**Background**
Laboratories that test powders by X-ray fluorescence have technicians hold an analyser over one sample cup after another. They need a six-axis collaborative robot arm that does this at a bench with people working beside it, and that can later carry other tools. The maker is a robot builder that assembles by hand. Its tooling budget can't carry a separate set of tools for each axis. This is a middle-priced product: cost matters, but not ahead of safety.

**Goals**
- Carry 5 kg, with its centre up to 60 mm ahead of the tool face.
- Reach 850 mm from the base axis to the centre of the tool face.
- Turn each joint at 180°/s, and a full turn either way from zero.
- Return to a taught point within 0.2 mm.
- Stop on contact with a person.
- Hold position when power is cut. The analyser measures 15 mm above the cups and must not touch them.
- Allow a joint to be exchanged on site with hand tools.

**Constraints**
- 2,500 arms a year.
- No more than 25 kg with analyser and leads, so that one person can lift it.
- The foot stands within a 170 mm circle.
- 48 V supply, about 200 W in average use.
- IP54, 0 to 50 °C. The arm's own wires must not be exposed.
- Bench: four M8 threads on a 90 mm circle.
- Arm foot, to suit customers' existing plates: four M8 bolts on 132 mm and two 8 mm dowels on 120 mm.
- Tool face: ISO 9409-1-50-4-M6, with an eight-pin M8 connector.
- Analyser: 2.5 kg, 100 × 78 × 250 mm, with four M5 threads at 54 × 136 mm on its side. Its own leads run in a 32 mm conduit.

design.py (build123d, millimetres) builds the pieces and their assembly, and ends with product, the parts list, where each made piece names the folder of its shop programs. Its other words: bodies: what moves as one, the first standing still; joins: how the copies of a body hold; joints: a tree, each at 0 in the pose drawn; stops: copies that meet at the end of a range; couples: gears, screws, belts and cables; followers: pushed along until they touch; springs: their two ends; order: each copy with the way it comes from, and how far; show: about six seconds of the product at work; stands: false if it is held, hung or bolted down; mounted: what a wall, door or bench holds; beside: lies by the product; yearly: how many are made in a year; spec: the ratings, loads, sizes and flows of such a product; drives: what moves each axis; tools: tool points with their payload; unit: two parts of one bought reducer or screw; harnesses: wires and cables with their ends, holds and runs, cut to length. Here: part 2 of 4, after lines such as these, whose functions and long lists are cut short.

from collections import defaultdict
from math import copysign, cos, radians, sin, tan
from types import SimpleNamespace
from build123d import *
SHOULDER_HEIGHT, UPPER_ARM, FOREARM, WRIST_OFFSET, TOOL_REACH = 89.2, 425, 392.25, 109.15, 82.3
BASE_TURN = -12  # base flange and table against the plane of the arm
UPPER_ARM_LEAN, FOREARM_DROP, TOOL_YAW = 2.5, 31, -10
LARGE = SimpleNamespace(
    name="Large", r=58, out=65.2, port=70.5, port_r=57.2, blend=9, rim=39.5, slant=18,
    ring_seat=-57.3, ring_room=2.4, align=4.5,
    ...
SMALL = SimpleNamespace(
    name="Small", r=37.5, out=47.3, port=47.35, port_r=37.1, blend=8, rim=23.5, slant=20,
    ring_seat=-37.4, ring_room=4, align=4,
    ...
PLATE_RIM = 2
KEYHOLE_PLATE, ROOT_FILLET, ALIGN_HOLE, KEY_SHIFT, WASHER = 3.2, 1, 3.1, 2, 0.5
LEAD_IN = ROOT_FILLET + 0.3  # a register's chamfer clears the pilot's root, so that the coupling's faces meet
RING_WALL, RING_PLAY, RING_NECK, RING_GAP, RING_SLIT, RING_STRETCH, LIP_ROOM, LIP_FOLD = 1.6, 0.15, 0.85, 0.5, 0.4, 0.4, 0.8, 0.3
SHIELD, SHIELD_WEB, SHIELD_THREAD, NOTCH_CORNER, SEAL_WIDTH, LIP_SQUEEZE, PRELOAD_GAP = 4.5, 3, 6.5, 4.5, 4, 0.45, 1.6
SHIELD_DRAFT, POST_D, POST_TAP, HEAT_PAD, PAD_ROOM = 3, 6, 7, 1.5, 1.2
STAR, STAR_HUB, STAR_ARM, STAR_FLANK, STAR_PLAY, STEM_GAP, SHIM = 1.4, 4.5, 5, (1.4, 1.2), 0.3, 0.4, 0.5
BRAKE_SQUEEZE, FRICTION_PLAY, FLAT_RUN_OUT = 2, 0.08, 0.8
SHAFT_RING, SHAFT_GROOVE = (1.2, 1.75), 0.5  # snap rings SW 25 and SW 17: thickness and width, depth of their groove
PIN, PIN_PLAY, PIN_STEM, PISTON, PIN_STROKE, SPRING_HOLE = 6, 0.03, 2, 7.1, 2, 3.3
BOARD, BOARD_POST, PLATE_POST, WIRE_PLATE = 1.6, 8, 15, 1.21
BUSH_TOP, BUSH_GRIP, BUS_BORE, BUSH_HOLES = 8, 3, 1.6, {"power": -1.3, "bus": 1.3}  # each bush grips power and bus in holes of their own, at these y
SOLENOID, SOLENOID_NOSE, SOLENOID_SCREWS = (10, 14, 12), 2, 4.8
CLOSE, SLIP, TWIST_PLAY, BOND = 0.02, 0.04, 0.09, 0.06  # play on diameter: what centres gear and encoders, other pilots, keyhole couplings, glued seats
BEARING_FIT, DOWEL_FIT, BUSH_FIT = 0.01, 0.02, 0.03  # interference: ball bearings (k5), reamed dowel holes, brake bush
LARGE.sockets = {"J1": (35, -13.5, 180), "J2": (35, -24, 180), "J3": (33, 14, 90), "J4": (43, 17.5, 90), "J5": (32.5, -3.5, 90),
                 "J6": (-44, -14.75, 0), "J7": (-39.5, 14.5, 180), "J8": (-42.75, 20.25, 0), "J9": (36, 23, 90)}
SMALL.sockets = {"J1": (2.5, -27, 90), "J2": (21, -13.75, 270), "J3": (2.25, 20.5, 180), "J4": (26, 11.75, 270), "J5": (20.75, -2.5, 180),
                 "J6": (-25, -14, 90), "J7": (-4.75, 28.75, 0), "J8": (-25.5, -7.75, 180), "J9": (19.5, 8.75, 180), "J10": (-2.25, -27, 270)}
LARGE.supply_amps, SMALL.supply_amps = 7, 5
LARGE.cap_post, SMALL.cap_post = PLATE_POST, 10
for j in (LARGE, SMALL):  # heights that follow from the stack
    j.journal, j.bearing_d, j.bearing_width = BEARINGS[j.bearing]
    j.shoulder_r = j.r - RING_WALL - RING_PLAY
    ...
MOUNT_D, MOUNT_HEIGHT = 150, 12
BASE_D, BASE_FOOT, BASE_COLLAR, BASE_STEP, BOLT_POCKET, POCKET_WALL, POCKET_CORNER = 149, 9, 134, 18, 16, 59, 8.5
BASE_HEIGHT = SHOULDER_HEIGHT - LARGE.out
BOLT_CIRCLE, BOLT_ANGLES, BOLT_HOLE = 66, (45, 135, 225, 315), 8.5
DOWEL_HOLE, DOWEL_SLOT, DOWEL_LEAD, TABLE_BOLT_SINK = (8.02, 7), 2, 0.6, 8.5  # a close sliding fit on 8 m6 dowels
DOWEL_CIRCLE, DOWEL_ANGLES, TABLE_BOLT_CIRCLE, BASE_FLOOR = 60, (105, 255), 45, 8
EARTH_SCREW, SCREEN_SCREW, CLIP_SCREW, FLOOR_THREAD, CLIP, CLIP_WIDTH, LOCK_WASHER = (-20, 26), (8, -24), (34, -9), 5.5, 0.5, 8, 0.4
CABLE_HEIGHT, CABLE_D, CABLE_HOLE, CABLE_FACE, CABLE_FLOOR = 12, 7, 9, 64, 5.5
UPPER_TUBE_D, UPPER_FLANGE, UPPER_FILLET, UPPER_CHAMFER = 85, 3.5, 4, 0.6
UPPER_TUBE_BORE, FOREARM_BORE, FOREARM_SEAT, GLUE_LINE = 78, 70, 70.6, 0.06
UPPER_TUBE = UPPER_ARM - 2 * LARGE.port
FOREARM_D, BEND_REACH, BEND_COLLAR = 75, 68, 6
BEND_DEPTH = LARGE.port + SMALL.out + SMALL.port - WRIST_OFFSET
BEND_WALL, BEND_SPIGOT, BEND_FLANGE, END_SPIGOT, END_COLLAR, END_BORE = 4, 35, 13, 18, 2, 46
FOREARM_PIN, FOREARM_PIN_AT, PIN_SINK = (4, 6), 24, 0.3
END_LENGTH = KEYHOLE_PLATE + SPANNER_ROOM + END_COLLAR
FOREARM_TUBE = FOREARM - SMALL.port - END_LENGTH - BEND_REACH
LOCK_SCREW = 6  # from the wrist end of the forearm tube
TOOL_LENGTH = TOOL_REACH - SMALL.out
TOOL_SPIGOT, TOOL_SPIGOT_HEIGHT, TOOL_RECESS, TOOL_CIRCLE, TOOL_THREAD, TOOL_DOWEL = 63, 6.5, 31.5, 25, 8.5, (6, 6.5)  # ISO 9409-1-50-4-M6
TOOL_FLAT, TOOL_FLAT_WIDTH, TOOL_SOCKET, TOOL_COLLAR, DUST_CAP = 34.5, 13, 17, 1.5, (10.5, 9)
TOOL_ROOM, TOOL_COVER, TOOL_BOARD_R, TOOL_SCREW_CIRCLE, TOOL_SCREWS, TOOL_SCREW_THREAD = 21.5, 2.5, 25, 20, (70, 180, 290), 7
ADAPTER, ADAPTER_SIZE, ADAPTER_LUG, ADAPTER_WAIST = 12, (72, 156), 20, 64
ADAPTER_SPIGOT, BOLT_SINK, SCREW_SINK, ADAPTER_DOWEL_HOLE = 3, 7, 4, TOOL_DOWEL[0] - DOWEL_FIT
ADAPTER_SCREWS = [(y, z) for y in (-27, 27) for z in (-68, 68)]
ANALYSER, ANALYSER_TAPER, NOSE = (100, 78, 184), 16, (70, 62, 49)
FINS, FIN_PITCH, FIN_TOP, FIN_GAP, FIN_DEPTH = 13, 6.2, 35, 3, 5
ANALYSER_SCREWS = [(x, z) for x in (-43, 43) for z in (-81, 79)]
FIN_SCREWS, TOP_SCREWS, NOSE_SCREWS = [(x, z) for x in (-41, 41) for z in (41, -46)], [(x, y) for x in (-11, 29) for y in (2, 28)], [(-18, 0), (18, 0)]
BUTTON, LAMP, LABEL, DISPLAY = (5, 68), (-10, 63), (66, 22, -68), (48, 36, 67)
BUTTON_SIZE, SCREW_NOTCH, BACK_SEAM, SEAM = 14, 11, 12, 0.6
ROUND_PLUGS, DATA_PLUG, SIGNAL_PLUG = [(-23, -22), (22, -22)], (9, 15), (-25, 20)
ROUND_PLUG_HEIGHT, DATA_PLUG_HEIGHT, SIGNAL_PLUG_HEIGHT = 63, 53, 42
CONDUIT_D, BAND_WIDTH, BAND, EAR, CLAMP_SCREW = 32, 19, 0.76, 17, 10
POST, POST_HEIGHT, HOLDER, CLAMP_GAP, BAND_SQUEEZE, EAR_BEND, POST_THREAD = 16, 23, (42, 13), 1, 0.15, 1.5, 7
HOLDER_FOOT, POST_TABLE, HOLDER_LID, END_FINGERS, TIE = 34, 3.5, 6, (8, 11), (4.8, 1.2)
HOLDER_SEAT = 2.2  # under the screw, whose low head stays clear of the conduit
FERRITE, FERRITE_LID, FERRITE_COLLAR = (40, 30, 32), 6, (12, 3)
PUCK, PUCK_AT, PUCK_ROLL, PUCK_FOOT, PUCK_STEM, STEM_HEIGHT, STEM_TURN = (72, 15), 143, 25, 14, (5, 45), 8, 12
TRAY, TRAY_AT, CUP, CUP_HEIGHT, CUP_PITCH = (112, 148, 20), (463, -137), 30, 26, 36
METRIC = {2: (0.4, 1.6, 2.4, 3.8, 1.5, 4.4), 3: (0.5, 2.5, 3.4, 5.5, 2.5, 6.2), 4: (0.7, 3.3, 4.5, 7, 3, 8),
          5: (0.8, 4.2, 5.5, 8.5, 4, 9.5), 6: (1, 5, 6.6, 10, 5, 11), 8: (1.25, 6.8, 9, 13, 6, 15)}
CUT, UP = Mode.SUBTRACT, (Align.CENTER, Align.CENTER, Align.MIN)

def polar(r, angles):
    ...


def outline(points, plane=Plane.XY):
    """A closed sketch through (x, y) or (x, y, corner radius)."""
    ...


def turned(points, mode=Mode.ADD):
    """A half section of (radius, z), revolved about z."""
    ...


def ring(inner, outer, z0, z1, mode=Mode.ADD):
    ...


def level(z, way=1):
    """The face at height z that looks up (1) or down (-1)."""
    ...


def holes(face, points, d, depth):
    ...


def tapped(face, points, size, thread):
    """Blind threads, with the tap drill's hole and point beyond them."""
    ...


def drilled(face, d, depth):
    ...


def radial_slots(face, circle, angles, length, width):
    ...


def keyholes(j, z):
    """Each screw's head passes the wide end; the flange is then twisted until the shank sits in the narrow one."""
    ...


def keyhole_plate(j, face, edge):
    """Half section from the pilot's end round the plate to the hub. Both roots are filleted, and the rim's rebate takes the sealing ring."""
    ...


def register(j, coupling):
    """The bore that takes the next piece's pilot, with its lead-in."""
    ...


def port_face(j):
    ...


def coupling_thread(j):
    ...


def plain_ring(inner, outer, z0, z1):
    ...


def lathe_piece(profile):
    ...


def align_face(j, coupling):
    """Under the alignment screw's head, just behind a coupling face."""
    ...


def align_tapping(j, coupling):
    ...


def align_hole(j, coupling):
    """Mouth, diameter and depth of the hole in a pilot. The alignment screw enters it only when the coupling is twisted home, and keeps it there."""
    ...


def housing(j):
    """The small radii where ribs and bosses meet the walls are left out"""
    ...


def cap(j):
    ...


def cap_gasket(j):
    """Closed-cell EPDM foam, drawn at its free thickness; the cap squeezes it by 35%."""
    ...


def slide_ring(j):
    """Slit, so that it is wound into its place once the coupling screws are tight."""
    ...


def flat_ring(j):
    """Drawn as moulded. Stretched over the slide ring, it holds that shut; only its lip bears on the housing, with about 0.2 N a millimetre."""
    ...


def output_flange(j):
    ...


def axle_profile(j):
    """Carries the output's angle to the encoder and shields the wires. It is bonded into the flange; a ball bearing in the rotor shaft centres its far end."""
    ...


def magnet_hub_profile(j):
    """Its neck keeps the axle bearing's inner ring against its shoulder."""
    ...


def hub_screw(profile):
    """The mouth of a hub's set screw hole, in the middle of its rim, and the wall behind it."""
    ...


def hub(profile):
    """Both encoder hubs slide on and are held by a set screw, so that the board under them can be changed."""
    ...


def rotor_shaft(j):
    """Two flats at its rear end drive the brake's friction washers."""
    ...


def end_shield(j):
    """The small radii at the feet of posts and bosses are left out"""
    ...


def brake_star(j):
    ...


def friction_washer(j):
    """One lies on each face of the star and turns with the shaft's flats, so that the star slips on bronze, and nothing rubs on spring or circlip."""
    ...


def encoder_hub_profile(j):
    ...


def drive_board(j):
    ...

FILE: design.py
def heat_pad(j):
    """Leads the board's heat into the end shield. Drawn at its free thickness; the board squeezes it by a fifth."""
    with BuildPart() as part:
        Box(*j.land, HEAT_PAD, align=UP)
    return part.part


def wire_plate_outline(j):
    if j is LARGE:  # square, cut back round the plugs and round the encoder head and solenoid
        e = polar(j.post_circle, [45])[0][0] + 3.8
        return [(e, e, 3.8), (-e, e, 3.8), (-e, 18, 2), (-23, 11, 2), (-20, -28, 2), (-e, -31, 2), (-e, -e, 3.8), (e, -e, 3.8),
                (e, -31, 2), (29, -29, 5), (21, 0, 50), (29, 29, 5), (e, 31, 2)]
    tip = j.post_circle + 3.6  # round, with an arm to each post
    arm = [(16.5, -4.5, 3), (tip, -3.6, 3), (tip, 3.6, 3), (16.5, 4.5, 3), (*polar(17, [60])[0], 14)]
    return [(x * c - y * s, x * s + y * c, radius) for c, s in polar(1, j.posts) for x, y, radius in arm]


def bush_entry(j):
    """Where the bush goes through the plate before it slides to the middle: x and diameter."""
    return -0.85 * j.bush, j.bush + 3.5


def tie_slots(j):
    """The large plate has two U-shaped slots, each round a tongue for a cable tie."""
    slot = [(-6, -2.8, 0.6), (2.8, -2.8, 2.7), (2.8, 2.8, 2.7), (-6, 2.8, 0.6), (-6, 1.4, 0.6), (1.4, 1.4, 1.3), (1.4, -1.4, 1.3), (-6, -1.4, 0.6)]
    tongues = (Pos(-30.5, 30.5) * Rot(0, 0, 135), Pos(-28.5, -34.4) * Rot(0, 0, 180)) if j is LARGE else ()
    return [[(*tuple((tongue * Pos(x, y)).position)[:2], radius) for x, y, radius in slot] for tongue in tongues]


def wire_plate(j):
    x, d = bush_entry(j)
    with BuildPart() as part:
        extrude(outline(wire_plate_outline(j)), WIRE_PLATE)
        holes(level(WIRE_PLATE), polar(j.post_circle, j.posts), METRIC[3][2], WIRE_PLATE)
        holes(level(WIRE_PLATE), [(0, 0)], j.bush, WIRE_PLATE)
        holes(level(WIRE_PLATE), [(x, 0)], d, WIRE_PLATE)
        for slot in tie_slots(j):
            extrude(outline(slot), WIRE_PLATE, mode=CUT)
    return part.part


def split_bush(j, profile):
    """Slit from one side through both holes, so that it goes round the finished harnesses."""
    with BuildPart() as part:
        turned(profile)
        for y, d in zip(BUSH_HOLES.values(), (j.bush_bore, BUS_BORE)):
            holes(level(BUSH_TOP), [(0, y)], d, 2 * BUSH_TOP)
        with Locations((0, BUSH_HOLES["power"])):
            Box(0.1, 2 * j.bush, 2 * BUSH_TOP, align=(Align.CENTER, Align.MIN, Align.CENTER), mode=CUT)
    return part.part


def wire_bush(j):
    """It grips at the top of a hollow neck, which adds to the length over which the wires twist."""
    neck, lip, hollow, grip = j.bush / 2, j.bush / 2 + 1.5, j.bush / 2 - 0.9, BUSH_TOP - BUSH_GRIP
    return split_bush(j, [(hollow, -0.8), (lip, -0.8), (lip, 0), (neck, 0), (neck, WIRE_PLATE), (lip, WIRE_PLATE), (lip, 2.4), (neck, BUSH_TOP),
                          (0, BUSH_TOP), (0, grip), (hollow, grip)])


def make_axle_bush():
    """Grips the tool's wires where they leave the last hollow axle."""
    sleeve = SMALL.axle_bore / 2 + 0.15
    return split_bush(SMALL, [(0, -1), (sleeve + 1.5, -1), (sleeve + 1.5, 0), (sleeve, 0), (sleeve, BUSH_GRIP - 0.5), (sleeve - 0.4, BUSH_GRIP), (0, BUSH_GRIP)])


# ================================================================ the two sizes of each made module piece
def make_large_housing(): return housing(LARGE)
def make_small_housing(): return housing(SMALL)
def make_large_cap(): return cap(LARGE)
def make_small_cap(): return cap(SMALL)
def make_large_cap_gasket(): return cap_gasket(LARGE)
def make_small_cap_gasket(): return cap_gasket(SMALL)
def make_large_slide_ring(): return slide_ring(LARGE)
def make_small_slide_ring(): return slide_ring(SMALL)
def make_large_flat_ring(): return flat_ring(LARGE)
def make_small_flat_ring(): return flat_ring(SMALL)
def make_large_output_flange(): return output_flange(LARGE)
def make_small_output_flange(): return output_flange(SMALL)
def make_large_hollow_axle(): return lathe_piece(axle_profile(LARGE))
def make_small_hollow_axle(): return lathe_piece(axle_profile(SMALL))
def make_large_magnet_hub(): return hub(magnet_hub_profile(LARGE))
def make_small_magnet_hub(): return hub(magnet_hub_profile(SMALL))
def make_large_rotor_shaft(): return rotor_shaft(LARGE)
def make_small_rotor_shaft(): return rotor_shaft(SMALL)
def make_large_end_shield(): return end_shield(LARGE)
def make_small_end_shield(): return end_shield(SMALL)
def make_large_brake_star(): return brake_star(LARGE)
def make_small_brake_star(): return brake_star(SMALL)
def make_large_friction_washer(): return friction_washer(LARGE)
def make_small_friction_washer(): return friction_washer(SMALL)
def make_large_encoder_hub(): return hub(encoder_hub_profile(LARGE))
def make_small_encoder_hub(): return hub(encoder_hub_profile(SMALL))
def make_large_drive_board(): return drive_board(LARGE)
def make_small_drive_board(): return drive_board(SMALL)
def make_large_wire_plate(): return wire_plate(LARGE)
def make_small_wire_plate(): return wire_plate(SMALL)


# ================================================================ base
def mounting_plate_profile():
    r = MOUNT_D / 2
    return [(0, 0), (r - 0.5, 0), (r, 0.5), (r, MOUNT_HEIGHT - 0.8), (r - 0.8, MOUNT_HEIGHT), (0, MOUNT_HEIGHT)]


def make_mounting_plate():
    top, table_bolts = level(MOUNT_HEIGHT), polar(TABLE_BOLT_CIRCLE, range(0, 360, 90))
    with BuildPart() as part:
        turned(mounting_plate_profile())
        holes(top, polar(BOLT_CIRCLE, BOLT_ANGLES), 8, MOUNT_HEIGHT)
        holes(top, polar(DOWEL_CIRCLE, DOWEL_ANGLES), 8 - DOWEL_FIT, MOUNT_HEIGHT)
        holes(top, table_bolts, METRIC[8][2], MOUNT_HEIGHT)
        holes(top, table_bolts, METRIC[8][5], TABLE_BOLT_SINK)
    return part.part


def base_flange_profile():
    r, collar, neck, bore = BASE_D / 2, BASE_COLLAR / 2, LARGE.r - 0.3, LARGE.pilot_r
    return [(0, 0), (r - 0.8, 0), (r, 0.8), (r, BASE_FOOT - 0.8), (r - 0.8, BASE_FOOT), (collar, BASE_FOOT), (collar, BASE_STEP - 1), (collar - 1, BASE_STEP),
            (neck + 2, BASE_STEP + 1), (neck, BASE_STEP + 3), (neck, BASE_HEIGHT), (bore + LEAD_IN, BASE_HEIGHT), (bore, BASE_HEIGHT - LEAD_IN),
            (bore, BASE_FLOOR), (0, BASE_FLOOR)]


def base_coupling():
    """Turned so that the alignment screw lies opposite the cable."""
    return level(BASE_HEIGHT).rotated((0, 0, 180))


def base_pocket(wall):
    """Flares outward at 45 degrees from its back wall."""
    half, flare = BOLT_POCKET / 2, 40
    return [(wall, -half, POCKET_CORNER), (wall + flare, -half - flare), (wall + flare, half + flare), (wall, half, POCKET_CORNER)]


def dowel_seats():
    """A round hole, and a slot that points at it."""
    hole, slot = polar(DOWEL_CIRCLE, DOWEL_ANGLES)
    with BuildSketch(mode=Mode.PRIVATE) as seats:
        with Locations(hole):
            Circle(DOWEL_HOLE[0] / 2)
        with Locations(slot):
            SlotCenterToCenter(DOWEL_SLOT, DOWEL_HOLE[0], rotation=sum(DOWEL_ANGLES) / 2 + 90)
    return seats.sketch


def make_base_flange():
    side = Plane((CABLE_FACE, 0, CABLE_HEIGHT), z_dir=(1, 0, 0))
    with BuildPart() as part:
        turned(base_flange_profile())
        extrude(dowel_seats(), DOWEL_HOLE[1], mode=CUT)
        chamfer([edge for mouth in part.faces().sort_by(Axis.Z)[0].inner_wires() for edge in mouth.edges()], DOWEL_LEAD)
        for a in BOLT_ANGLES:
            extrude(outline(base_pocket(POCKET_WALL), level(BASE_FOOT).rotated((0, 0, a))), BASE_HEIGHT, mode=CUT)
        extrude(outline(base_pocket(CABLE_FACE), level(CABLE_FLOOR)), BASE_HEIGHT, mode=CUT)
        holes(level(BASE_FOOT), polar(BOLT_CIRCLE, BOLT_ANGLES), BOLT_HOLE, BASE_FOOT)
        tapped(base_coupling(), polar(LARGE.coupling_circle, LARGE.coupling_angles), 4, coupling_thread(LARGE))
        tapped(level(BASE_FLOOR), [EARTH_SCREW, SCREEN_SCREW, CLIP_SCREW], 3, FLOOR_THREAD)
        align_tapping(LARGE, base_coupling())
        drilled(side, CABLE_HOLE, CABLE_FACE - LARGE.pilot_r + 1)
    return part.part


def make_cable_grommet():
    """Its sleeve is squeezed by a sixth between the cable and the hole."""
    sleeve = CABLE_HOLE / 2 + 0.2
    return lathe_piece([(CABLE_D / 2, -10), (sleeve - 0.4, -10), (sleeve, -9), (sleeve, 0), (6, 0), (6, 2, 0.8), (CABLE_D / 2, 2)])


def make_cable_clip():
    """Takes the pull on the base cable, which runs along x; the origin is under its screw"""
    y, z = -CLIP_SCREW[1], CABLE_HEIGHT - BASE_FLOOR
    with BuildPart() as part:
        with BuildSketch(Plane.YZ):
            with Locations((-CLIP_WIDTH / 2, 0)):
                Rectangle(y + CLIP_WIDTH / 2, 2 * CLIP, align=Align.MIN)
            with Locations((y, z)):
                Circle(CABLE_D / 2 + CLIP)
                Circle(CABLE_D / 2, mode=CUT)
        extrude(amount=CLIP_WIDTH / 2, both=True)
        holes(level(2 * CLIP), [(0, 0)], METRIC[3][2], 2 * CLIP)
    return part.part


def make_earth_washer():
    return plain_ring(1.6, 3, 0, LOCK_WASHER)


# ================================================================ upper arm and forearm
def upper_tube_profile():
    bore, r, flange = UPPER_TUBE_BORE / 2, UPPER_TUBE_D / 2, LARGE.r - 0.3
    pilot, tip = LARGE.pilot_r - SLIP / 2, -LARGE.pilot
    end = [(bore, tip + 1), (bore + 1, tip), (pilot - 0.5, tip), (pilot, tip + 0.5), (pilot, 0, ROOT_FILLET), (flange, 0),
           (flange, UPPER_FLANGE - UPPER_CHAMFER), (flange - UPPER_CHAMFER, UPPER_FLANGE), (r, UPPER_FLANGE, UPPER_FILLET)]
    return end + [(p[0], UPPER_TUBE - p[1], *p[2:]) for p in end[::-1]]


def make_upper_tube():
    screws = polar(LARGE.coupling_circle, LARGE.coupling_angles)
    with BuildPart() as part:
        turned(upper_tube_profile())
        for z in (UPPER_FLANGE, UPPER_TUBE):
            holes(level(z), screws, METRIC[4][2], UPPER_FLANGE)
        for face in (level(0), level(UPPER_TUBE, -1)):
            drilled(*align_hole(LARGE, face))
    return part.part


def bend_mouth(x):
    return Plane((x, 0, -BEND_DEPTH), x_dir=(0, 0, 1), z_dir=(1, 0, 0))


def bend_sweep(inset):
    """Circles that turn through a right angle and shrink from the elbow's size to the forearm's."""
    sections = []
    for c, s in polar(1, (0, 22.5, 45, 67.5, 90)):
        outer, inner = (Vector(BEND_REACH - (BEND_REACH + way * LARGE.port_r) * c, 0, -BEND_COLLAR - (BEND_DEPTH - BEND_COLLAR + way * FOREARM_D / 2) * s)
                        for way in (1, -1))
        across = (inner - outer).normalized()
        sections.append(Wire.make_circle((inner - outer).length / 2 - inset, Plane((outer + inner) / 2, x_dir=across, z_dir=across.cross(Vector(0, 1, 0)))))
    return Solid.make_loft(sections)


def bend_skin(stock=0):
    with BuildPart(mode=Mode.PRIVATE) as skin:
        add(bend_sweep(0))
        ring(0, LARGE.port_r, -BEND_COLLAR, stock)
        with BuildSketch(bend_mouth(BEND_REACH)):  # the forearm tube is bonded on
            Circle(FOREARM_SEAT / 2 - GLUE_LINE + stock)
        extrude(amount=BEND_SPIGOT + stock)
    return skin.part


def bend_room(prints=2):
    """The sand core, which leaves a flange for the coupling screws"""
    with BuildPart(mode=Mode.PRIVATE) as room:
        add(bend_sweep(BEND_WALL))
        split(bisect_by=level(-BEND_FLANGE), keep=Keep.BOTTOM)
        split(bisect_by=bend_mouth(BEND_REACH - 5), keep=Keep.BOTTOM)
        ring(0, LARGE.pilot_r - 1, -BEND_FLANGE - 16, prints)
        with BuildSketch(bend_mouth(BEND_REACH - 12)):
            Circle(FOREARM_BORE / 2 - BEND_WALL)
        extrude(amount=12 + BEND_SPIGOT + prints)
    return room.part


def forearm_pins(start):
    """Two dowels clock the forearm tube on the bend and back the bond. Their mouths lie on the tube's skin, under the first band"""
    return [Plane(start.location * Rot(0, 0, a) * Pos(FOREARM_D / 2, 0, FOREARM_PIN_AT) * Rot(0, 90, 0)) for a in (0, 180)]


def make_elbow_bend():
    with BuildPart() as part:
        add(bend_skin())
        chamfer(part.edges().filter_by(GeomType.CIRCLE).sort_by(Axis.X)[-1], 0.5)
        add(bend_room(), mode=CUT)
        for mouth in forearm_pins(bend_mouth(BEND_REACH)):
            holes(mouth, [(0, 0)], FOREARM_PIN[0] - DOWEL_FIT, 8)
        register(LARGE, level(0))
        align_tapping(LARGE, level(0))
        tapped(level(0), polar(LARGE.coupling_circle, LARGE.coupling_angles), 4, coupling_thread(LARGE))
    return part.part


def forearm_tube_profile():
    """Drawn tube, bored and chamfered at both ends for the bonded spigots"""
    bore, seat, r, low, high, top = FOREARM_BORE / 2, FOREARM_SEAT / 2, FOREARM_D / 2, BEND_SPIGOT + 1, FOREARM_TUBE - END_SPIGOT - 1, FOREARM_TUBE
    return [(seat + 0.4, 0), (r, 0), (r, top), (seat + 0.4, top), (seat, top - 1), (seat, high), (bore, high - 1), (bore, low + 1), (seat, low), (seat, 1)]


def make_forearm_tube():
    with BuildPart() as part:
        turned(forearm_tube_profile())
        for mouth in forearm_pins(level(0)):
            holes(mouth, [(0, 0)], FOREARM_PIN[0] - DOWEL_FIT, 4)
        holes(Plane((-FOREARM_D / 2, 0, FOREARM_TUBE - LOCK_SCREW), z_dir=(-1, 0, 0)), [(0, 0)], METRIC[3][2], 4)
    return part.part


def forearm_end_profile():
    """Bonded into the tube; its keyhole plate takes the first wrist joint"""
    r, bore, spigot, top, end = FOREARM_D / 2, END_BORE / 2, FOREARM_SEAT / 2 - GLUE_LINE, END_LENGTH + END_SPIGOT, -SMALL.pilot
    collar = END_LENGTH - END_COLLAR
    return [(bore + 0.5, end), *keyhole_plate(SMALL, 0, r), (SMALL.pilot_r, collar, ROOT_FILLET), (r, collar), (r, END_LENGTH), (spigot, END_LENGTH),
            (spigot, top - 1), (spigot - 0.5, top), (30.5, top), (30.5, END_LENGTH + 2), (bore, END_LENGTH + 2), (bore, end + 0.5)]


def make_forearm_end():
    with BuildPart() as part:
        turned(forearm_end_profile())
        keyholes(SMALL, 0)
        drilled(*align_hole(SMALL, level(0)))
        holes(Plane((-FOREARM_SEAT / 2, 0, END_LENGTH + LOCK_SCREW), z_dir=(-1, 0, 0)), [(0, 0)], 3, 6)
    return part.part


def make_forearm_seal_ring():
    """Drawn as moulded: stretched into the spanner's slit and squeezed by a tenth."""
    return plain_ring(SMALL.shoulder_r - RING_STRETCH, FOREARM_D / 2 + 0.2, PLATE_RIM, END_LENGTH - END_COLLAR + 0.7)


# ================================================================ tool flange: z = 0 on the last joint, the tool face toward -z
def tool_flange_profile():
    r, spigot, bore, room, face = SMALL.r, TOOL_SPIGOT / 2, TOOL_RECESS / 2, SMALL.pilot_r, -TOOL_LENGTH
    step = face + TOOL_SPIGOT_HEIGHT
    return [(bore + 0.5, face), (spigot - 0.6, face), (spigot, face + 0.6), (spigot, step), (r - 1.5, step), (r, step + 1.5), (r, -0.4), (r - 0.4, 0),
            (room + LEAD_IN, 0), (room, -LEAD_IN), (room, -TOOL_ROOM), (bore + 0.5, -TOOL_ROOM), (bore, -TOOL_ROOM - 1), (bore, face + 0.5)]


def tool_coupling():
    """Turned so that the alignment screw lies opposite the connector."""
    return level(0).rotated((0, 0, 180))


def make_tool_flange():
    face, half = level(-TOOL_LENGTH, -1), TOOL_FLAT_WIDTH / 2
    with BuildPart() as part:
        turned(tool_flange_profile())
        tapped(face, polar(TOOL_CIRCLE, BOLT_ANGLES), 6, TOOL_THREAD)
        holes(face, [(TOOL_CIRCLE, 0)], *TOOL_DOWEL)
        extrude(outline([(TOOL_FLAT, -TOOL_SOCKET - half), (40, -TOOL_SOCKET - half), (40, half - TOOL_SOCKET), (TOOL_FLAT, half - TOOL_SOCKET)], Plane.XZ),
                20, both=True, mode=CUT)
        holes(Plane((TOOL_FLAT, 0, -TOOL_SOCKET), z_dir=(1, 0, 0)), [(0, 0)], 8, 9)
        align_tapping(SMALL, tool_coupling())
        tapped(tool_coupling(), polar(SMALL.coupling_circle, SMALL.coupling_angles), 3, coupling_thread(SMALL))
        tapped(level(-TOOL_ROOM), polar(TOOL_SCREW_CIRCLE, TOOL_SCREWS), 3, TOOL_SCREW_THREAD)
    return part.part


def tool_cover_profile():
    """Closes the centring recess from inside, with an O-ring 29 x 1.5, and carries the tool board"""
    r, groove, rim = (TOOL_RECESS - BOND) / 2, TOOL_RECESS / 2 - 1.2, TOOL_BOARD_R - 1
    return [(0, -7.5), (5.5, -7.5), (6, -7), (r - 0.4, -7), (r, -6.3), (r, -5), (groove, -5), (groove, -3), (r, -3), (r, 0), (rim, 0), (rim, TOOL_COVER),
            (16.5, TOOL_COVER), (16.5, 1.5), (12, 1.5), (12, -5), (0, -5)]


def make_tool_cover():
    with BuildPart() as part:
        turned(tool_cover_profile())
        holes(level(TOOL_COVER), polar(TOOL_SCREW_CIRCLE, TOOL_SCREWS), METRIC[3][2], TOOL_COVER)
    return part.part


def make_o_ring():
    with BuildPart() as part:
        Torus(15.25, 0.75)
    return part.part


def make_tool_board():
    with BuildPart() as part:
        Cylinder(TOOL_BOARD_R, BOARD, align=UP)
        split(bisect_by=Plane.YZ.offset(16), keep=Keep.BOTTOM)
        holes(level(BOARD), polar(TOOL_SCREW_CIRCLE, TOOL_SCREWS), 3.2, BOARD)
    return part.part


def make_tool_connector():
    """M8, eight pins, IEC 61076-2-104."""
    with BuildPart() as part:
        turned([(0, -6), (4, -6), (4, 0), (5, 0), (5, TOOL_COLLAR), (4, TOOL_COLLAR), (4, 7.6), (3.6, 8), (3, 8), (3, 7.4), (0, 7.4)])
        holes(level(8), [(0, 0), *polar(2.1, [k * 360 / 7 for k in range(7)])], 0.8, 4)
    return part.part


def make_dust_cap():
    """Screwed onto the idle tool connector, down to its collar."""
    r, h = DUST_CAP[0] / 2, DUST_CAP[1]
    return lathe_piece([(4, 0), (r, 0), (r, h, 2), (0, h), (0, h - 1.5), (4, h - 1.5)])


# ================================================================ analyser: x out of the tool face, z up
def adapter_outline():
    """A waisted plate with a lug at each corner, as (y, z)."""
    y, z = ADAPTER_SIZE[0] / 2, ADAPTER_SIZE[1] / 2
    quarter = [(ADAPTER_WAIST / 2, 16, 28), (17, 32, 9), (22, z - ADAPTER_LUG, 9), (y, z - ADAPTER_LUG, 2), (y, z, 2)]
    half = [(a, -b, r) for a, b, r in quarter[::-1]] + quarter
    return half + [(-a, -b, r) for a, b, r in half]


def make_adapter_plate():
    """z = 0 on the tool face."""
    top, bolts = level(ADAPTER), polar(TOOL_CIRCLE, BOLT_ANGLES)
    with BuildPart() as part:
        extrude(outline(adapter_outline()), ADAPTER)
        spigot = (TOOL_RECESS - SLIP) / 2
        turned([(0, -ADAPTER_SPIGOT), (spigot - 0.5, -ADAPTER_SPIGOT), (spigot, 0.5 - ADAPTER_SPIGOT), (spigot, 0), (0, 0)])  # ISO 9409-1 centring
        holes(top, bolts, METRIC[6][2], ADAPTER)
        holes(top, bolts, METRIC[6][5], BOLT_SINK)
        holes(top, [(-TOOL_CIRCLE, 0)], ADAPTER_DOWEL_HOLE, ADAPTER)
        holes(top, ADAPTER_SCREWS, METRIC[5][2], ADAPTER)
        holes(level(0, -1), ADAPTER_SCREWS, METRIC[5][5], SCREW_SINK)
    return part.part


def nose_side():
    return Plane((-NOSE[0] / 2, (NOSE[1] - ANALYSER[1]) / 2, 16 - ANALYSER[2] / 2 - ANALYSER_TAPER - NOSE[2]), x_dir=(0, 1, 0), z_dir=(-1, 0, 0))


def make_analyser():
    width, depth, height = ANALYSER
    front, top = Plane.XZ.offset(depth / 2), level(height / 2)
    with BuildPart() as part:
        x, z, nose = width / 2, height / 2, NOSE[0] / 2
        extrude(outline([(x, z, 1.5), (-x, z, 1.5), (-x, -z, 3), (-nose, -z - ANALYSER_TAPER), (nose, -z - ANALYSER_TAPER), (x, -z, 3)], front), -depth)
        with BuildSketch(level(-z - ANALYSER_TAPER)):
            with Locations((0, (NOSE[1] - depth) / 2)):
                RectangleRounded(*NOSE[:2], 5)
        extrude(amount=-NOSE[2])
        chamfer(part.faces().sort_by(Axis.Z)[0].edges(), 1.5)
        with BuildSketch(level(-z - ANALYSER_TAPER - NOSE[2] + 9)):  # seam of the nose plate
            with Locations((0, (NOSE[1] - depth) / 2)):
                Rectangle(width, depth)
                RectangleRounded(NOSE[0] - 1.2, NOSE[1] - 1.2, 4.4, mode=CUT)
        extrude(amount=0.8, mode=CUT)
        holes(level(-z - ANALYSER_TAPER - NOSE[2], -1), [(0, (depth - NOSE[1]) / 2)], 16, 1)  # measuring window
        with BuildSketch(*[level(FIN_TOP - k * FIN_PITCH) for k in range(FINS)]):
            with Locations((0, 7 - depth / 2)):
                Rectangle(width + 2, 16)
            Rectangle(width - FIN_DEPTH, depth - 2 * FIN_DEPTH, mode=CUT)
        extrude(amount=FIN_GAP / 2, both=True, mode=CUT)
        with BuildSketch(front):
            with Locations((0, LABEL[2])):
                RectangleRounded(*LABEL[:2], 2)
            with Locations((0, DISPLAY[2])):  # seam of the panel round button and lamps
                RectangleRounded(*DISPLAY[:2], 3)
                RectangleRounded(DISPLAY[0] - 1.6, DISPLAY[1] - 1.6, 2.2, mode=CUT)
        extrude(amount=-0.6, mode=CUT)
        with BuildSketch(Plane.XZ.offset(-BACK_SEAM)):  # seam of the back cover, down both sides
            Rectangle(width + 2, height)
            Rectangle(width - 2 * SEAM, height, mode=CUT)
        extrude(amount=SEAM, mode=CUT)
        with BuildSketch(front):  # the lid's screws sit in notches that are open to the sides
            with Locations(*[(across + copysign(SCREW_NOTCH / 2, across), up) for across, up in ANALYSER_SCREWS]):
                SlotCenterToCenter(SCREW_NOTCH, SCREW_NOTCH)
        extrude(amount=-4.5, mode=CUT)
        holes(front, ANALYSER_SCREWS, 4, 17.5)
        holes(front, FIN_SCREWS, METRIC[2][5], 2)
        holes(front, FIN_SCREWS, 2, 7)
        holes(top, TOP_SCREWS, 3, 7)
        holes(nose_side(), NOSE_SCREWS, 3, 7)
        holes(front, [BUTTON], 12, 6)
        holes(front, [LAMP], 5, 4)
        holes(front, [(LAMP[0] - 8, LAMP[1]), (LAMP[0] - 8, LAMP[1] + 10), (LAMP[0], LAMP[1] + 10)], 3, 1)
        holes(Plane((-x, 0, 0), x_dir=(0, 1, 0), z_dir=(-1, 0, 0)), ADAPTER_SCREWS, 5, 10)
        holes(top, [*ROUND_PLUGS, SIGNAL_PLUG, DATA_PLUG], 12, 7)  # sockets
    return part.part


def make_type_plate():
    with BuildPart() as part:
        with BuildSketch():
            RectangleRounded(LABEL[0] - 0.4, LABEL[1] - 0.4, 2)
        extrude(amount=-0.6)
    return part.part


def make_power_button():
    with BuildPart() as part:
        with BuildSketch():
            RectangleRounded(BUTTON_SIZE, BUTTON_SIZE, 2.5)
        extrude(amount=1.5)
        chamfer(part.faces().sort_by(Axis.Z)[-1].edges(), 0.5)
        ring(0, 6, -5, 0)
    return part.part


def make_status_lamp():
    return lathe_piece([(0, -4), (2.5, -4), (2.5, 2.5, 2.2), (0, 2.5)])


def make_round_plug():
    """A hexagon nut on its socket; bayonet collar and gland nut are fluted."""
    h = ROUND_PLUG_HEIGHT
    with BuildPart() as part:
        turned([(0, -6), (6, -6), (6, 0), (8, 0), (8, 7), (9.5, 7), (9.5, 19, 2), (6, 22), (5.5, 42), (6.5, 42), (6.5, 46),
                (5.5, 46), (5.5, 48), (7.5, 48), (7.5, h - 5, 3), (4.5, h), (0, h)])
        with BuildSketch():
            RegularPolygon(9.5, 6, major_radius=False)
        extrude(amount=4)
        for r, z in ((9.5, 9), (7.5, 50)):
            extrude(radial_slots(level(z), r + 1.5, range(0, 360, 60), 1, 3.5), 12, mode=CUT)
    return part.part


def make_signal_plug():
    h = SIGNAL_PLUG_HEIGHT
    return lathe_piece([(0, -6), (6, -6), (6, 0), (7.5, 0), (7.5, 14), (6, 15), (6, h - 6, 3), (3.5, h), (0, h)])


def make_data_plug():
    with BuildPart() as part:
        extrude(outline([(-15, 0), (15, 0), (15, 22, 4), (5, 40), (-5, 40), (-15, 22, 4)], Plane.XZ), 7.5, both=True)
        turned([(0, -6), (6, -6), (6, 1), (4.8, 1), (4.8, DATA_PLUG_HEIGHT - 6), (3.2, DATA_PLUG_HEIGHT), (0, DATA_PLUG_HEIGHT)])
        with BuildSketch():  # the rim of its socket
            RectangleRounded(34, 19, 4)
        extrude(amount=3)
    return part.part

# ================================================================ dress pack: z along the tube, the holder toward +x
def band(tube_d):
    """A stainless strap, rolled a little under the tube's size; the screw through the ear that stands off the post draws it tight, and the nut locks it."""
    r, near, far = tube_d / 2 - BAND_SQUEEZE, POST / 2, -POST / 2 - CLAMP_GAP
    with BuildPart() as part:
        with BuildSketch() as strap:
            Circle(r + BAND)
            with Locations((0, far - BAND)):
                Rectangle(r + EAR, near - far + 2 * BAND, align=Align.MIN)
            fillet(strap.vertices().filter_by(lambda v: r / 2 < v.X < r + 2), EAR_BEND)
            with BuildSketch(mode=CUT) as inside:
                Circle(r)
                with Locations((0, far)):
                    Rectangle(r + EAR + 1, near - far, align=Align.MIN)
                fillet(inside.vertices().filter_by(lambda v: r / 2 < v.X < r + 2), EAR_BEND + BAND)
        extrude(amount=BAND_WIDTH / 2, both=True)
        holes(Plane.XZ.offset(POST), [(tube_d / 2 + CLAMP_SCREW, 0)], METRIC[6][2], 2 * POST)
    return part.part


def make_upper_arm_band(): return band(UPPER_TUBE_D)
def make_forearm_band(): return band(FOREARM_D)


def post_section():
    """A T: the stem stands between the band's ears, and the holder on the table. x = 0 on the tube."""
    under = POST_HEIGHT - POST_TABLE
    half = [(POST_HEIGHT, HOLDER_FOOT / 2), (under, HOLDER_FOOT / 2), (under, POST / 2 + 1), (under - 1, POST / 2), (0, POST / 2)]
    return half + [(x, -y) for x, y in half[::-1]]


def make_holder_post():
    with BuildPart() as part:
        extrude(outline(post_section()), BAND_WIDTH / 2, both=True)
        holes(Plane.XZ.offset(POST / 2), [(CLAMP_SCREW, 0)], 6, POST)
        tapped(Plane.YZ.offset(POST_HEIGHT), [(0, 0)], 4, POST_THREAD)
    return part.part


def make_conduit_holder():
    """About the conduit's axis. The conduit is laid in and the lid snaps over it; drawn shut, as one piece"""
    size, width = HOLDER
    with BuildPart() as part:
        e = size / 2
        shape = outline([(-e, -HOLDER_FOOT / 2, 2), (e, -e, 9), (e, e, 9), (-e, HOLDER_FOOT / 2, 2)])
        extrude(shape, width / 2, both=True)
        with Locations((HOLDER_LID, 0)):  # seam of the lid
            Box(SEAM, 2 * size, width, mode=CUT)
        extrude(offset(shape, -SEAM, mode=Mode.PRIVATE), width / 2 - SEAM, both=True)
        with Locations((HOLDER_LID + 4, e), (HOLDER_LID + 4, -e)):  # windows of its latches
            Box(3.5, 6, width / 2, mode=CUT)
        holes(level(width / 2), [(0, 0)], CONDUIT_D, width)
        holes(Plane.YZ.offset(e), [(0, 0)], METRIC[4][5], size - HOLDER_SEAT)
        holes(Plane.YZ.offset(e), [(0, 0)], METRIC[4][2], size)
    return part.part


def make_end_holder():
    """The last holder has a crown of fingers round the conduit's mouth."""
    (count, length), r, face = END_FINGERS, CONDUIT_D / 2, -HOLDER[1] / 2
    with BuildPart() as part:
        add(make_conduit_holder())
        turned([(r, face), (r + 2, face), (r + 1.5, face - length + 3), (r + 2.5, face - length + 3), (r + 2.5, face - length, 1), (r, face - length, 1)])
        extrude(radial_slots(level(face - 2), r, range(0, 360, 360 // count), 6, 5), -length, mode=CUT)
    return part.part


def make_conduit_tie():
    r, (width, thickness) = CONDUIT_D / 2, TIE
    with BuildPart() as part:
        ring(r, r + thickness, -width / 2, width / 2)
        with Locations((r + thickness / 2, 0)):
            Box(5, 6, width + 2.4, align=(Align.MIN, Align.CENTER, Align.CENTER))
    return part.part


def make_puck_aerial():
    """z = 0 on the conduit, which runs along x; a tie passes over the bridge in its foot"""
    r, h = PUCK[0] / 2, PUCK[1]
    with BuildPart() as part:
        turned([(0, 4), (r, 4, 1), (r, 4 + h, 3), (0, 4 + h)])
        with Locations((PUCK_FOOT, 0, 0)):
            Box(14, 8, 4, align=UP)
        with Locations((PUCK_FOOT, 0, 2)):
            Box(6, 8, 2, align=UP, mode=CUT)
        outlet = Plane.YZ.rotated((0, 0, STEM_TURN)).offset(r + 4)
        with BuildSketch(outlet):
            with Locations((0, STEM_HEIGHT)):
                Circle(PUCK_STEM[0] / 2 + 1.2)
        extrude(amount=-6)
        holes(outlet, [(0, STEM_HEIGHT)], PUCK_STEM[0], 10)
    return part.part


def make_puck_stem():
    """The steel tube by which the aerial's lead leaves; z = 0 on the puck's rim."""
    return plain_ring(0, PUCK_STEM[0] / 2, -6, PUCK_STEM[1])


def make_ferrite_case():
    """On the base cable, which runs along x."""
    with BuildPart() as part:
        Box(*FERRITE)
        fillet(part.edges().filter_by(Axis.Y), 4)
        with BuildSketch(Plane.XZ.offset(FERRITE[1] / 2 - FERRITE_LID)):  # seam of the lid
            Rectangle(FERRITE[0] + 2, FERRITE[2] + 2)
            RectangleRounded(FERRITE[0] - 1.2, FERRITE[2] - 1.2, 3.4, mode=CUT)
        extrude(amount=0.6, mode=CUT)
        Cylinder(FERRITE_COLLAR[0] / 2, FERRITE[0] + 2 * FERRITE_COLLAR[1], rotation=(0, 90, 0))
        holes(Plane.YZ.offset(FERRITE[0]), [(0, 0)], CABLE_D + 0.2, 2 * FERRITE[0])
        holes(Plane.XZ.offset(FERRITE[1] / 2), [(x, z) for x in (-15, 15) for z in (-11, 11)], 4, 3)
        with Locations(*[(x, -FERRITE[1] / 2, FERRITE[2] / 2) for x in (-6, 6)]):  # notches of its latches
            Box(5, 6, 4, mode=CUT)
    return part.part


def cup_places():
    return [(i * CUP_PITCH, (k - 1.5) * CUP_PITCH) for i in (-1, 0, 1) for k in range(4)]


def make_sample_tray():
    with BuildPart() as part:
        with BuildSketch():
            RectangleRounded(*TRAY[:2], 5)
        extrude(amount=TRAY[2])
        with BuildSketch(level(1.5)):
            with Locations(*cup_places()):
                RectangleRounded(CUP_PITCH - 1.5, CUP_PITCH - 1.5, 3)
        extrude(amount=TRAY[2], mode=CUT)
    return part.part


def make_sample_cup():
    r, h = CUP / 2, CUP_HEIGHT - 1.5
    return lathe_piece([(0, 0), (r, 0), (r, h - 4), (r + 1, h - 4), (r + 1, h), (r - 1.5, h), (r - 1.5, h - 4), (0, h - 4)])


def make_sample():
    return plain_ring(0, CUP / 2 - 1.55, CUP_HEIGHT - 5.5, CUP_HEIGHT - 1.7)


# ================================================================ standard parts
def socket_screw(size, length, head):
    with BuildPart() as part:
        turned([(0, -length), (0.38 * size, -length), (size / 2, 0.12 * size - length), (size / 2, 0), *head])
        with BuildSketch(level(head[-1][1])):
            RegularPolygon(min(METRIC[size][4], 1.6 * head[-2][0]) / 2, 6, major_radius=False)
        extrude(amount=-0.55 * head[-1][1], mode=CUT)
    return part.part


def cap_screw(size, length):
    r = METRIC[size][3] / 2
    return socket_screw(size, length, [(r, 0), (r, 0.9 * size), (0.9 * r, size), (0, size)])


def button_screw(size, length):
    r, h = 0.95 * size, 0.55 * size
    return socket_screw(size, length, [(r, 0), (r, 0.15 * h), (0.91 * r, 0.4 * h), (0.42 * r, h), (0, h)])


def grub_screw(size, length):
    with BuildPart() as part:
        turned([(0, -length), (0.38 * size, -length), (size / 2, 0.12 * size - length), (size / 2, 0), (0, 0)])
        with BuildSketch():
            RegularPolygon(0.225 * size, 6, major_radius=False)
        extrude(amount=-0.6 * size, mode=CUT)
    return part.part


def coupling_screw(j):
    """ISO 4017 with a captive ISO 10673 washer, drawn as one piece"""
    flats, head = {4: (7, 2.8), 3: (5.5, 2)}[j.coupling]
    r, length = j.coupling / 2, j.coupling_length - WASHER
    with BuildPart() as part:
        turned([(0, -length), (r - 0.4, -length), (r, 0.4 - length), (r, 0), (2 * r, 0), (2 * r, WASHER), (0, WASHER)])
        with BuildSketch(level(WASHER)):
            RegularPolygon(flats / 2, 6, major_radius=False, rotation=30)
        extrude(amount=head)
    return part.part


def hexagon_nut(size, flats, height):
    with BuildPart() as part:
        with BuildSketch():
            RegularPolygon(flats / 2, 6, major_radius=False)
            Circle(size / 2, mode=CUT)
        extrude(amount=height)
    return part.part


def standoff(length, stud, thread):
    with BuildPart() as part:
        with BuildSketch():
            RegularPolygon(2.75, 6, major_radius=False, rotation=30)
        extrude(amount=length)
        ring(0, 1.5, -stud, 0)
        holes(level(length), [(0, 0)], 3, thread)
    return part.part


def dowel(d, length):
    r, c = d / 2, d / 10
    return lathe_piece([(0, 0), (r - c, 0), (r, c), (r, length - c), (r - c, length), (0, length)])


# ================================================================ frames of the links
def port(j):
    return port_face(j).location


def turn(angle):
    return Rot(0, 0, angle)


FLIP = Rot(180, 0, 0)
TABLE = turn(BASE_TURN)
BASE = TABLE * Pos(0, 0, MOUNT_HEIGHT)
J1 = Pos(0, 0, MOUNT_HEIGHT + SHOULDER_HEIGHT) * turn(-90)
OUT1 = BASE * base_coupling().location * Pos(0, 0, LARGE.out)
OUT2 = J1 * port(LARGE) * Pos(0, 0, LARGE.out)
J2 = OUT2 * turn(UPPER_ARM_LEAN)
TUBE = J2 * port(LARGE)
J3 = TUBE * Pos(0, 0, UPPER_TUBE) * FLIP * port(LARGE).inverse()
OUT3 = J3 * turn(90 - UPPER_ARM_LEAN - FOREARM_DROP)
BEND = OUT3 * Pos(0, 0, -LARGE.out)
FORE = BEND * bend_mouth(0).location * turn(180)
FORE_END = FORE * Pos(0, 0, FOREARM - SMALL.port) * FLIP
J4 = FORE_END * port(SMALL).inverse()
OUT4 = J4 * turn(90 - FOREARM_DROP)
J5 = OUT4 * Pos(0, 0, -SMALL.out) * port(SMALL).inverse()
OUT5 = J5 * turn(90 + TOOL_YAW)
J6 = OUT5 * Pos(0, 0, -SMALL.out) * port(SMALL).inverse()
OUT6 = J6 * turn(90)
TOOL = OUT6 * Pos(0, 0, -SMALL.out) * tool_coupling().location.inverse()
TOOL_FACE = TOOL * Pos(0, 0, -TOOL_LENGTH) * Rot(0, 180, 0)
PROBE = TOOL_FACE * Plane((0, 0, ADAPTER + ANALYSER[0] / 2), x_dir=(0, 0, 1), z_dir=(0, 1, 0)).location

LINKS = ["base", "shoulder link", "upper arm", "forearm", "wrist 1 link", "wrist 2 link", "tool"]
AXES = [SimpleNamespace(name=name, size=size, frame=frame, output=output, case=LINKS[case], driven=LINKS[driven])
        for name, size, frame, output, case, driven in (
            ("base", LARGE, J1, OUT1, 1, 0), ("shoulder", LARGE, J2, OUT2, 2, 1), ("elbow", LARGE, J3, OUT3, 2, 3),
            ("wrist 1", SMALL, J4, OUT4, 3, 4), ("wrist 2", SMALL, J5, OUT5, 4, 5), ("wrist 3", SMALL, J6, OUT6, 5, 6))]


def at(frame, x=0, y=0, z=0):
    return [round(v, 3) for v in (frame * Pos(x, y, z)).position]


def way(frame, x=0, y=0, z=0):
    return [round(v, 6) for v in (frame * Pos(x, y, z)).position - frame.position]


def circle_of(frame, r, angles, z):
    return [frame * turn(a) * Pos(r, 0, z) for a in angles]


# ================================================================ bill of materials
PIECES = {}


def made(name, material, finish, **words):
    PIECES[name] = {"folder": name.lower().replace(" ", "_"), "material": material, "finish": finish, **words}


def bought(name, what, **words):
    PIECES[name] = {"bought": what, **words}


def threads(face, points, size, depth, male=False, pitch=None):
    return [{"male": male, "d": size, "pitch": pitch or METRIC[size][0], "from": at(face.location, *p), "to": at(face.location, *p, -depth)} for p in points]


LOCKED = " with threadlock"  # screws that turn with a joint or shake with the arm
PATCHED = " with nylon patch"  # the screws and spacers that carry the caps, whose PC-ABS a liquid lock would crack
GREY, BLUE, BRIGHT, STEEL, ALUMINIUM = "#5f5e5b paint", "#93b7c4 plastic", "aluminium", "steel", "aluminium 6061-T6"
# At 180 degrees a second the motors turn 3030 times a minute; their windings then give back 38 and 31 V at peak.
for j, winding, motor_grams, gear_grams in ((LARGE, "1.6 N m, 0.145 N m/A", (560, 170), (130, 190, 160, 290, 540)),
                                            (SMALL, "0.35 N m, 0.12 N m/A", (170, 40), (45, 50, 35, 100, 170))):
    n = j.name
    made(f"{n} housing", "aluminium A380", GREY)
    made(f"{n} cap", "PC-ABS", BLUE)
    made(f"{n} cap gasket", "foam", "black rubber")
    made(f"{n} slide ring", "PTFE", "white plastic", flexible=True)
    made(f"{n} flat ring", "rubber NBR", "black rubber")
    made(f"{n} output flange", "aluminium 7075-T6", BRIGHT)
    made(f"{n} hollow axle", ALUMINIUM, BRIGHT)
    made(f"{n} magnet hub", ALUMINIUM, BRIGHT)
    made(f"{n} rotor shaft", "steel C45", STEEL)
    made(f"{n} end shield", "aluminium A380", BRIGHT)
    made(f"{n} brake star", "steel C45", "blackened steel")
    made(f"{n} friction washer", "phosphor bronze", "bronze")
    made(f"{n} encoder hub", ALUMINIUM, BRIGHT)
    made(f"{n} drive board", "FR4", "green plastic")
    made(f"{n} wire plate", "aluminium 5052-H32", BRIGHT)
    gear = f"strain wave reducer size {j.gear}, ratio 100, hat type, with crossed roller output bearing"
    bought(f"{n} flexspline", gear, finish=STEEL, material=STEEL, grams=gear_grams[0])
    bought(f"{n} circular spline", gear, finish=STEEL, material=STEEL, grams=gear_grams[1])
    bought(f"{n} wave generator", gear, finish=STEEL, material=STEEL, grams=gear_grams[2])
    bought(f"{n} crossed roller inner ring", gear, finish=STEEL, material=STEEL, grams=gear_grams[3],
           threads=threads(level(j.gear_face + j.spline_width, -1), polar(j.flange_circle, j.gear_angles), j.coupling, 2 * j.coupling + 1))
    bought(f"{n} crossed roller outer ring", gear, finish=STEEL, material=STEEL, grams=gear_grams[4])
    bought(f"{n} output seal", gear, finish="black rubber", material="rubber NBR")
    motor = f"frameless BLDC servo motor, {2 * j.stator_r} mm, 48 V, {winding}, with thermistor"
    bought(f"{n} stator", motor, finish="copper", material=STEEL, grams=motor_grams[0])
    bought(f"{n} rotor", motor, finish="blackened steel", material=STEEL, grams=motor_grams[1])
    bought(f"{n} shaft seal", f"radial shaft seal {j.shaft} x {j.seal_d} x {SEAL_WIDTH} NBR", finish="black rubber", material="rubber NBR")
    bought(f"{n} ball bearing inner ring", f"deep groove ball bearing {j.bearing}-2RS", finish=STEEL, material=STEEL)
    bought(f"{n} ball bearing outer ring", f"deep groove ball bearing {j.bearing}-2RS", finish=STEEL, material=STEEL)
    bought(f"{n} axle bearing inner ring", f"deep groove ball bearing {j.axle_bearing}-2Z", finish=STEEL, material=STEEL)
    bought(f"{n} axle bearing outer ring", f"deep groove ball bearing {j.axle_bearing}-2Z", finish=STEEL, material=STEEL)
    bought(f"{n} preload washer", f"wave spring washer for a {j.bearing_d} mm bearing seat, 0.4 thick, {2 * j.bearing_d} N at {PRELOAD_GAP}, free height 3",
           finish=STEEL, material="spring steel")
    bought(f"{n} brake wave washer", f"multi-turn wave spring washer for a {j.journal} mm shaft, {j.brake_newtons} N at {j.brake_washer}, free height {j.brake_washer + BRAKE_SQUEEZE:g}",
           finish=STEEL, material="spring steel")
    bought(f"{n} brake shim", f"shim ring {j.journal} x {j.shim_d} x {SHIM}", finish=STEEL, material=STEEL)
    bought(f"{n} encoder shim", f"shim ring {j.journal - 1} x {j.journal + 3} x {SHIM}", finish=STEEL, material=STEEL)
    bought(f"{n} circlip", f"circlip DIN 471 {j.journal} x {j.circlip}", finish="blackened steel", material="spring steel", flexible=True)
    bought(f"{n} bore snap ring", f"snap ring SB {j.bearing_d} for a bore, {j.bore_ring[0]} thick", finish="blackened steel", material="spring steel", flexible=True)
    bought(f"{n} shaft snap ring", f"snap ring SW {j.journal} for a shaft, {SHAFT_RING[0]} thick", finish="blackened steel", material="spring steel", flexible=True)
    bought(f"{n} encoder disc", f"optical encoder code disc, {2 * j.disc_r} mm", finish="clear", material="glass")
    bought(f"{n} encoder magnet ring", f"absolute encoder magnet ring, two tracks, {2 * j.disc_r - 12:g} mm", finish="dark grey plastic", grams=round(j.disc_r / 6))
    bought(f"{n} wire bush", f"split strain relief grommet with two bores, for a {j.bush} mm hole", finish="black rubber", material="rubber NBR")
    bought(f"{n} heat pad", f"self-adhesive thermal gap pad {j.land[0]} x {j.land[1]} x {HEAT_PAD}, 3 W/m K", finish="grey rubber", material="silicone")
    bought(f"{n} gear screw", f"ISO4762 M{j.coupling}x{j.gear_screw} 12.9{LOCKED}")
    bought(f"{n} flange screw", f"ISO4762 M{j.coupling}x{j.flange_screw} 12.9{LOCKED}")
    bought(f"{n} coupling screw", f"hexagon head screw and washer M{j.coupling}x{j.coupling_length}, 10.9{LOCKED}", finish="zinc steel", material=STEEL,
           threads=threads(level(0), [(0, 0)], j.coupling, j.coupling_length - WASHER, male=True))
    bought(f"{n} alignment screw", f"ISO7380 M3x{j.align_screw} 10.9{LOCKED}", finish="zinc steel")
made("Brake pin", "steel C45", STEEL)
made("Brake bush", "steel C45", STEEL)
made("Brake spring", "spring steel", STEEL)
made("Encoder bracket", "aluminium 6063-T6", BRIGHT)
made("Mounting plate", ALUMINIUM, BRIGHT)
made("Base flange", ALUMINIUM, BRIGHT)
made("Upper tube", ALUMINIUM, BRIGHT)
made("Elbow bend", "aluminium A356", GREY)
made("Forearm tube", "aluminium 6063-T6", BRIGHT)
made("Forearm end", "aluminium 7075-T6", BRIGHT)
made("Forearm seal ring", "rubber NBR", "black rubber")
made("Tool flange", ALUMINIUM, BRIGHT)
made("Tool cover", ALUMINIUM, BRIGHT)
made("Tool board", "FR4", "green plastic")
made("Adapter plate", ALUMINIUM, BRIGHT)
made("Upper arm band", "stainless steel 304", "stainless steel", flexible=True)
made("Forearm band", "stainless steel 304", "stainless steel", flexible=True)
made("Holder post", "aluminium 6063-T6", BRIGHT)
SOLENOID_UNIT = f"push solenoid actuator 12 V 1.5 W, {PIN_STROKE} mm stroke"  # rated for 12 V without end; once it has pulled in, half duty holds it with 0.4 W
bought("Brake solenoid", SOLENOID_UNIT, finish="zinc steel", material=STEEL, grams=9, threads=threads(level(0, -1), polar(SOLENOID_SCREWS, (90, 270)), 2, 4.5))
bought("Solenoid plunger", SOLENOID_UNIT, finish=STEEL, material=STEEL, grams=1)
bought("Motor encoder head", "optical incremental encoder read head, three channels, 3.3 V, with leads", finish="#4a3a34 plastic", grams=3)
bought("Output encoder head", "magnetic absolute encoder read head, SSI, 3.3 V, with leads", finish="black plastic", grams=2)
STANDOFFS = {"Long standoff": (PLATE_POST, 6, 7), "Short standoff": (SMALL.cap_post, 6, 7)}
for name, (length, stud, thread) in STANDOFFS.items():
    bought(name, f"hexagon spacer M3 x {length}, male and female{PATCHED}", finish="nickel", material="brass",
           threads=threads(level(0), [(0, 0)], 3, stud, male=True) + threads(level(length), [(0, 0)], 3, thread))
for name, what in {"Shield screw": "ISO4762 M3x10", "Solenoid screw": "ISO4762 M2x4", "Encoder screw": "ISO4762 M2x14", "Bracket screw": "ISO4762 M2x6",
                   "Hub screw": "ISO4026 M2x3", "Clip screw": "ISO4762 M3x5", "Tool board screw": "ISO4762 M3x10", "Adapter screw": "ISO4762 M6x12",
                   "Analyser screw": "ISO4762 M5x16", "Holder screw": "ISO7380 M4x8"}.items():
    bought(name, what + LOCKED)
for name, what in {"Lock screw": f"ISO7380 M3x6{LOCKED}", "Tube screw": f"ISO4762 M4x12{LOCKED}", "Base bolt": "ISO4762 M8x20", "Band screw": "ISO4762 M6x25",
                   "Band nut": "ISO4032 M6", "Analyser lid screw": "ISO4762 M4x12", "Analyser fin screw": "ISO4762 M2x4",
                   "Analyser panel screw": "ISO7380 M3x6"}.items():
    bought(name, what, finish="zinc steel")
for name, what in {"Cap screw": f"ISO7380 M3x8{PATCHED}", "Base dowel": "ISO2338 8x18", "Earth screw": "ISO4762 M3x5", "Tool O-ring": "ORING 29x1.5",
                   "Adapter dowel": "ISO2338 6x12", "Forearm dowel": f"ISO2338 {FOREARM_PIN[0]}x{FOREARM_PIN[1]}"}.items():
    bought(name, what)
bought("Earth washer", "serrated lock washer DIN 6798 A 3.2", finish="zinc steel", material="spring steel")
bought("Cable clip", f"P-clip cable clamp for a {CABLE_D} mm cable", finish="zinc steel", material=STEEL)
bought("Cable grommet", f"cable grommet for a {CABLE_D} mm cable", finish="black rubber", material="rubber NBR")
bought("Axle bush", f"split strain relief grommet with two bores, for a {SMALL.axle_bore} mm tube", finish="black rubber", material="rubber NBR")
bought("Tool connector", "M8 panel connector, 8 pins, with leads", finish="nickel", material="brass",
       threads=[thread for top in (0, TOOL_COLLAR + 6) for thread in threads(level(top), [(0, 0)], 8, 6, male=True, pitch=1)])
bought("Dust cap", "screw cap for an M8 connector", finish="#c8c8c4 plastic", material="PA6", threads=threads(level(0, -1), [(0, 0)], 8, DUST_CAP[1] - 1.5, pitch=1))
bought("Analyser", "in-line X-ray fluorescence analyser, 24 V 40 W", finish="#252528 paint", material="aluminium", grams=2500,
       threads=threads(Plane((-ANALYSER[0] / 2, 0, 0), x_dir=(0, 1, 0), z_dir=(-1, 0, 0)), ADAPTER_SCREWS, 5, 10)
       + threads(Plane.XZ.offset(ANALYSER[1] / 2 - 4.5), ANALYSER_SCREWS, 4, 13) + threads(Plane.XZ.offset(ANALYSER[1] / 2 - 2), FIN_SCREWS, 2, 5)
       + threads(level(ANALYSER[2] / 2), TOP_SCREWS, 3, 7) + threads(nose_side(), NOSE_SCREWS, 3, 7))
bought("Type plate", "self-adhesive type plate", finish="#808082 paint", material="aluminium")
bought("Analyser button", "lit button cap of the analyser", finish="#cdd6ff plastic", material="PC")
bought("Analyser lens", "status light lens of the analyser", finish="#8fe03a plastic", material="PC")
bought("Round plug", "sealed round cable plug with bayonet collar", finish="black plastic", material="PA6", grams=20)
bought("Signal plug", "round push-pull cable plug", finish="black plastic", material="PA6", grams=12)
bought("Data plug", "sealed USB cable plug with hood", finish="black plastic", material="PA6", grams=20)
bought("Conduit holder", f"conduit holder for {CONDUIT_D} mm corrugated conduit", finish="black plastic", material="PA6")
bought("End holder", f"conduit holder with strain relief fingers, for {CONDUIT_D} mm corrugated conduit", finish="black plastic", material="PA6")
bought("Conduit tie", f"cable tie {TIE[0]} x 160", finish="white plastic", material="PA6")
PUCK_UNIT = "puck antenna for the analyser's radio link, with coax lead"
bought("Puck aerial", PUCK_UNIT, finish="black plastic", material="ABS", grams=70)
bought("Puck stem", PUCK_UNIT, finish="stainless steel", material=STEEL, grams=4)
bought("Ferrite case", f"snap-on cable ferrite in its case, {CABLE_D} mm", finish="#c9c9c4 plastic", grams=90)
bought("Sample tray", "twelve-compartment sample box", finish="clear", material="PP", prop=True)
bought("Sample cup", f"X-ray sample cup, {CUP} mm", finish="white plastic", material="PP", prop=True)
for name, colour in {"Red sample": "#a9674a", "Grey sample": "#6d6a66", "Pale sample": "#cdbfa6"}.items():
    bought(name, "pressed powder sample", finish=f"{colour} plastic", grams=5, prop=True)

# ================================================================ places, joins and order of assembly
PLACES, BODIES, JOINS, ORDER = defaultdict(list), {link: [] for link in LINKS}, [], []


def place(piece, body, *where):
    """Sets copies of a piece on a body and gives their names."""
    first = len(PLACES[piece]) + 1
    PLACES[piece] += where
    names = [f"{piece}-{first + k}" for k in range(len(where))]
    BODIES.setdefault(body, []).extend(names)
    return names


def join(a, b, how):
    JOINS.extend([one, b[0], how] for one in a)


def put(copies, direction=None, travel=0):
    return {"put": copies, "from": direction, "travel": travel} if direction else {"put": copies}


def group(name, steps, direction, travel, **words):
    return [{"group": name, "steps": steps}, {**put([f"@{name}"], direction, travel), **words}]


def twisted(frame, angle):
    return {"turn": {"at": at(frame), "axis": way(frame, z=1), "angle": angle}}


def preset_screws(j, body, face):
    """The coupling screws stand in the port before the keyhole flange is offered up."""
    screws = place(f"{j.name} coupling screw", body, *circle_of(face, j.coupling_circle, j.coupling_angles, KEYHOLE_PLATE))
    return put(screws, way(face, z=1), 20)


def alignment_screw(j, body, face):
    seat = align_face(j, Plane(face)).location
    return put(place(f"{j.name} alignment screw", body, seat), way(seat, z=1), 20)


def close_coupling(axis):
    """With the flange twisted home, the alignment screw goes in. An open spanner then tightens the coupling screws through the slit,
    to 3 N m (M4) or 1.3 N m (M3), and only then do the two rings shut it."""
    j = axis.size
    slide = place(f"{j.name} slide ring", axis.case, axis.frame)
    rubber = place(f"{j.name} flat ring", axis.case, axis.frame * Pos(0, 0, j.ring_seat - j.ring_room))
    join(rubber, slide, "press")  # it is stretched on
    return [alignment_screw(j, axis.driven, axis.output * Pos(0, 0, -j.out)), {"put": slide, "in_place": "opened"}, {"put": rubber, "in_place": "opened"}]


def set_screw(body, frame, profile):
    """It carries a few grams and is only nipped, to 0.04 N m; its threadlock keeps it."""
    mouth, wall = hub_screw(profile)
    seat = frame * mouth.offset(3 - wall - SLIP / 2).location
    return put(place("Hub screw", body, seat), way(seat, z=1), round(wall) + 1)


def tube_screws(joint):
    """Each comes in from the side, between the tube's two flanges."""
    seats = circle_of(joint * port(LARGE), LARGE.coupling_circle, LARGE.coupling_angles, UPPER_FLANGE)
    return [{"put": place("Tube screw", "upper arm", seat), "path": [way(seat, z=20), way(seat, x=40)]} for seat in seats]
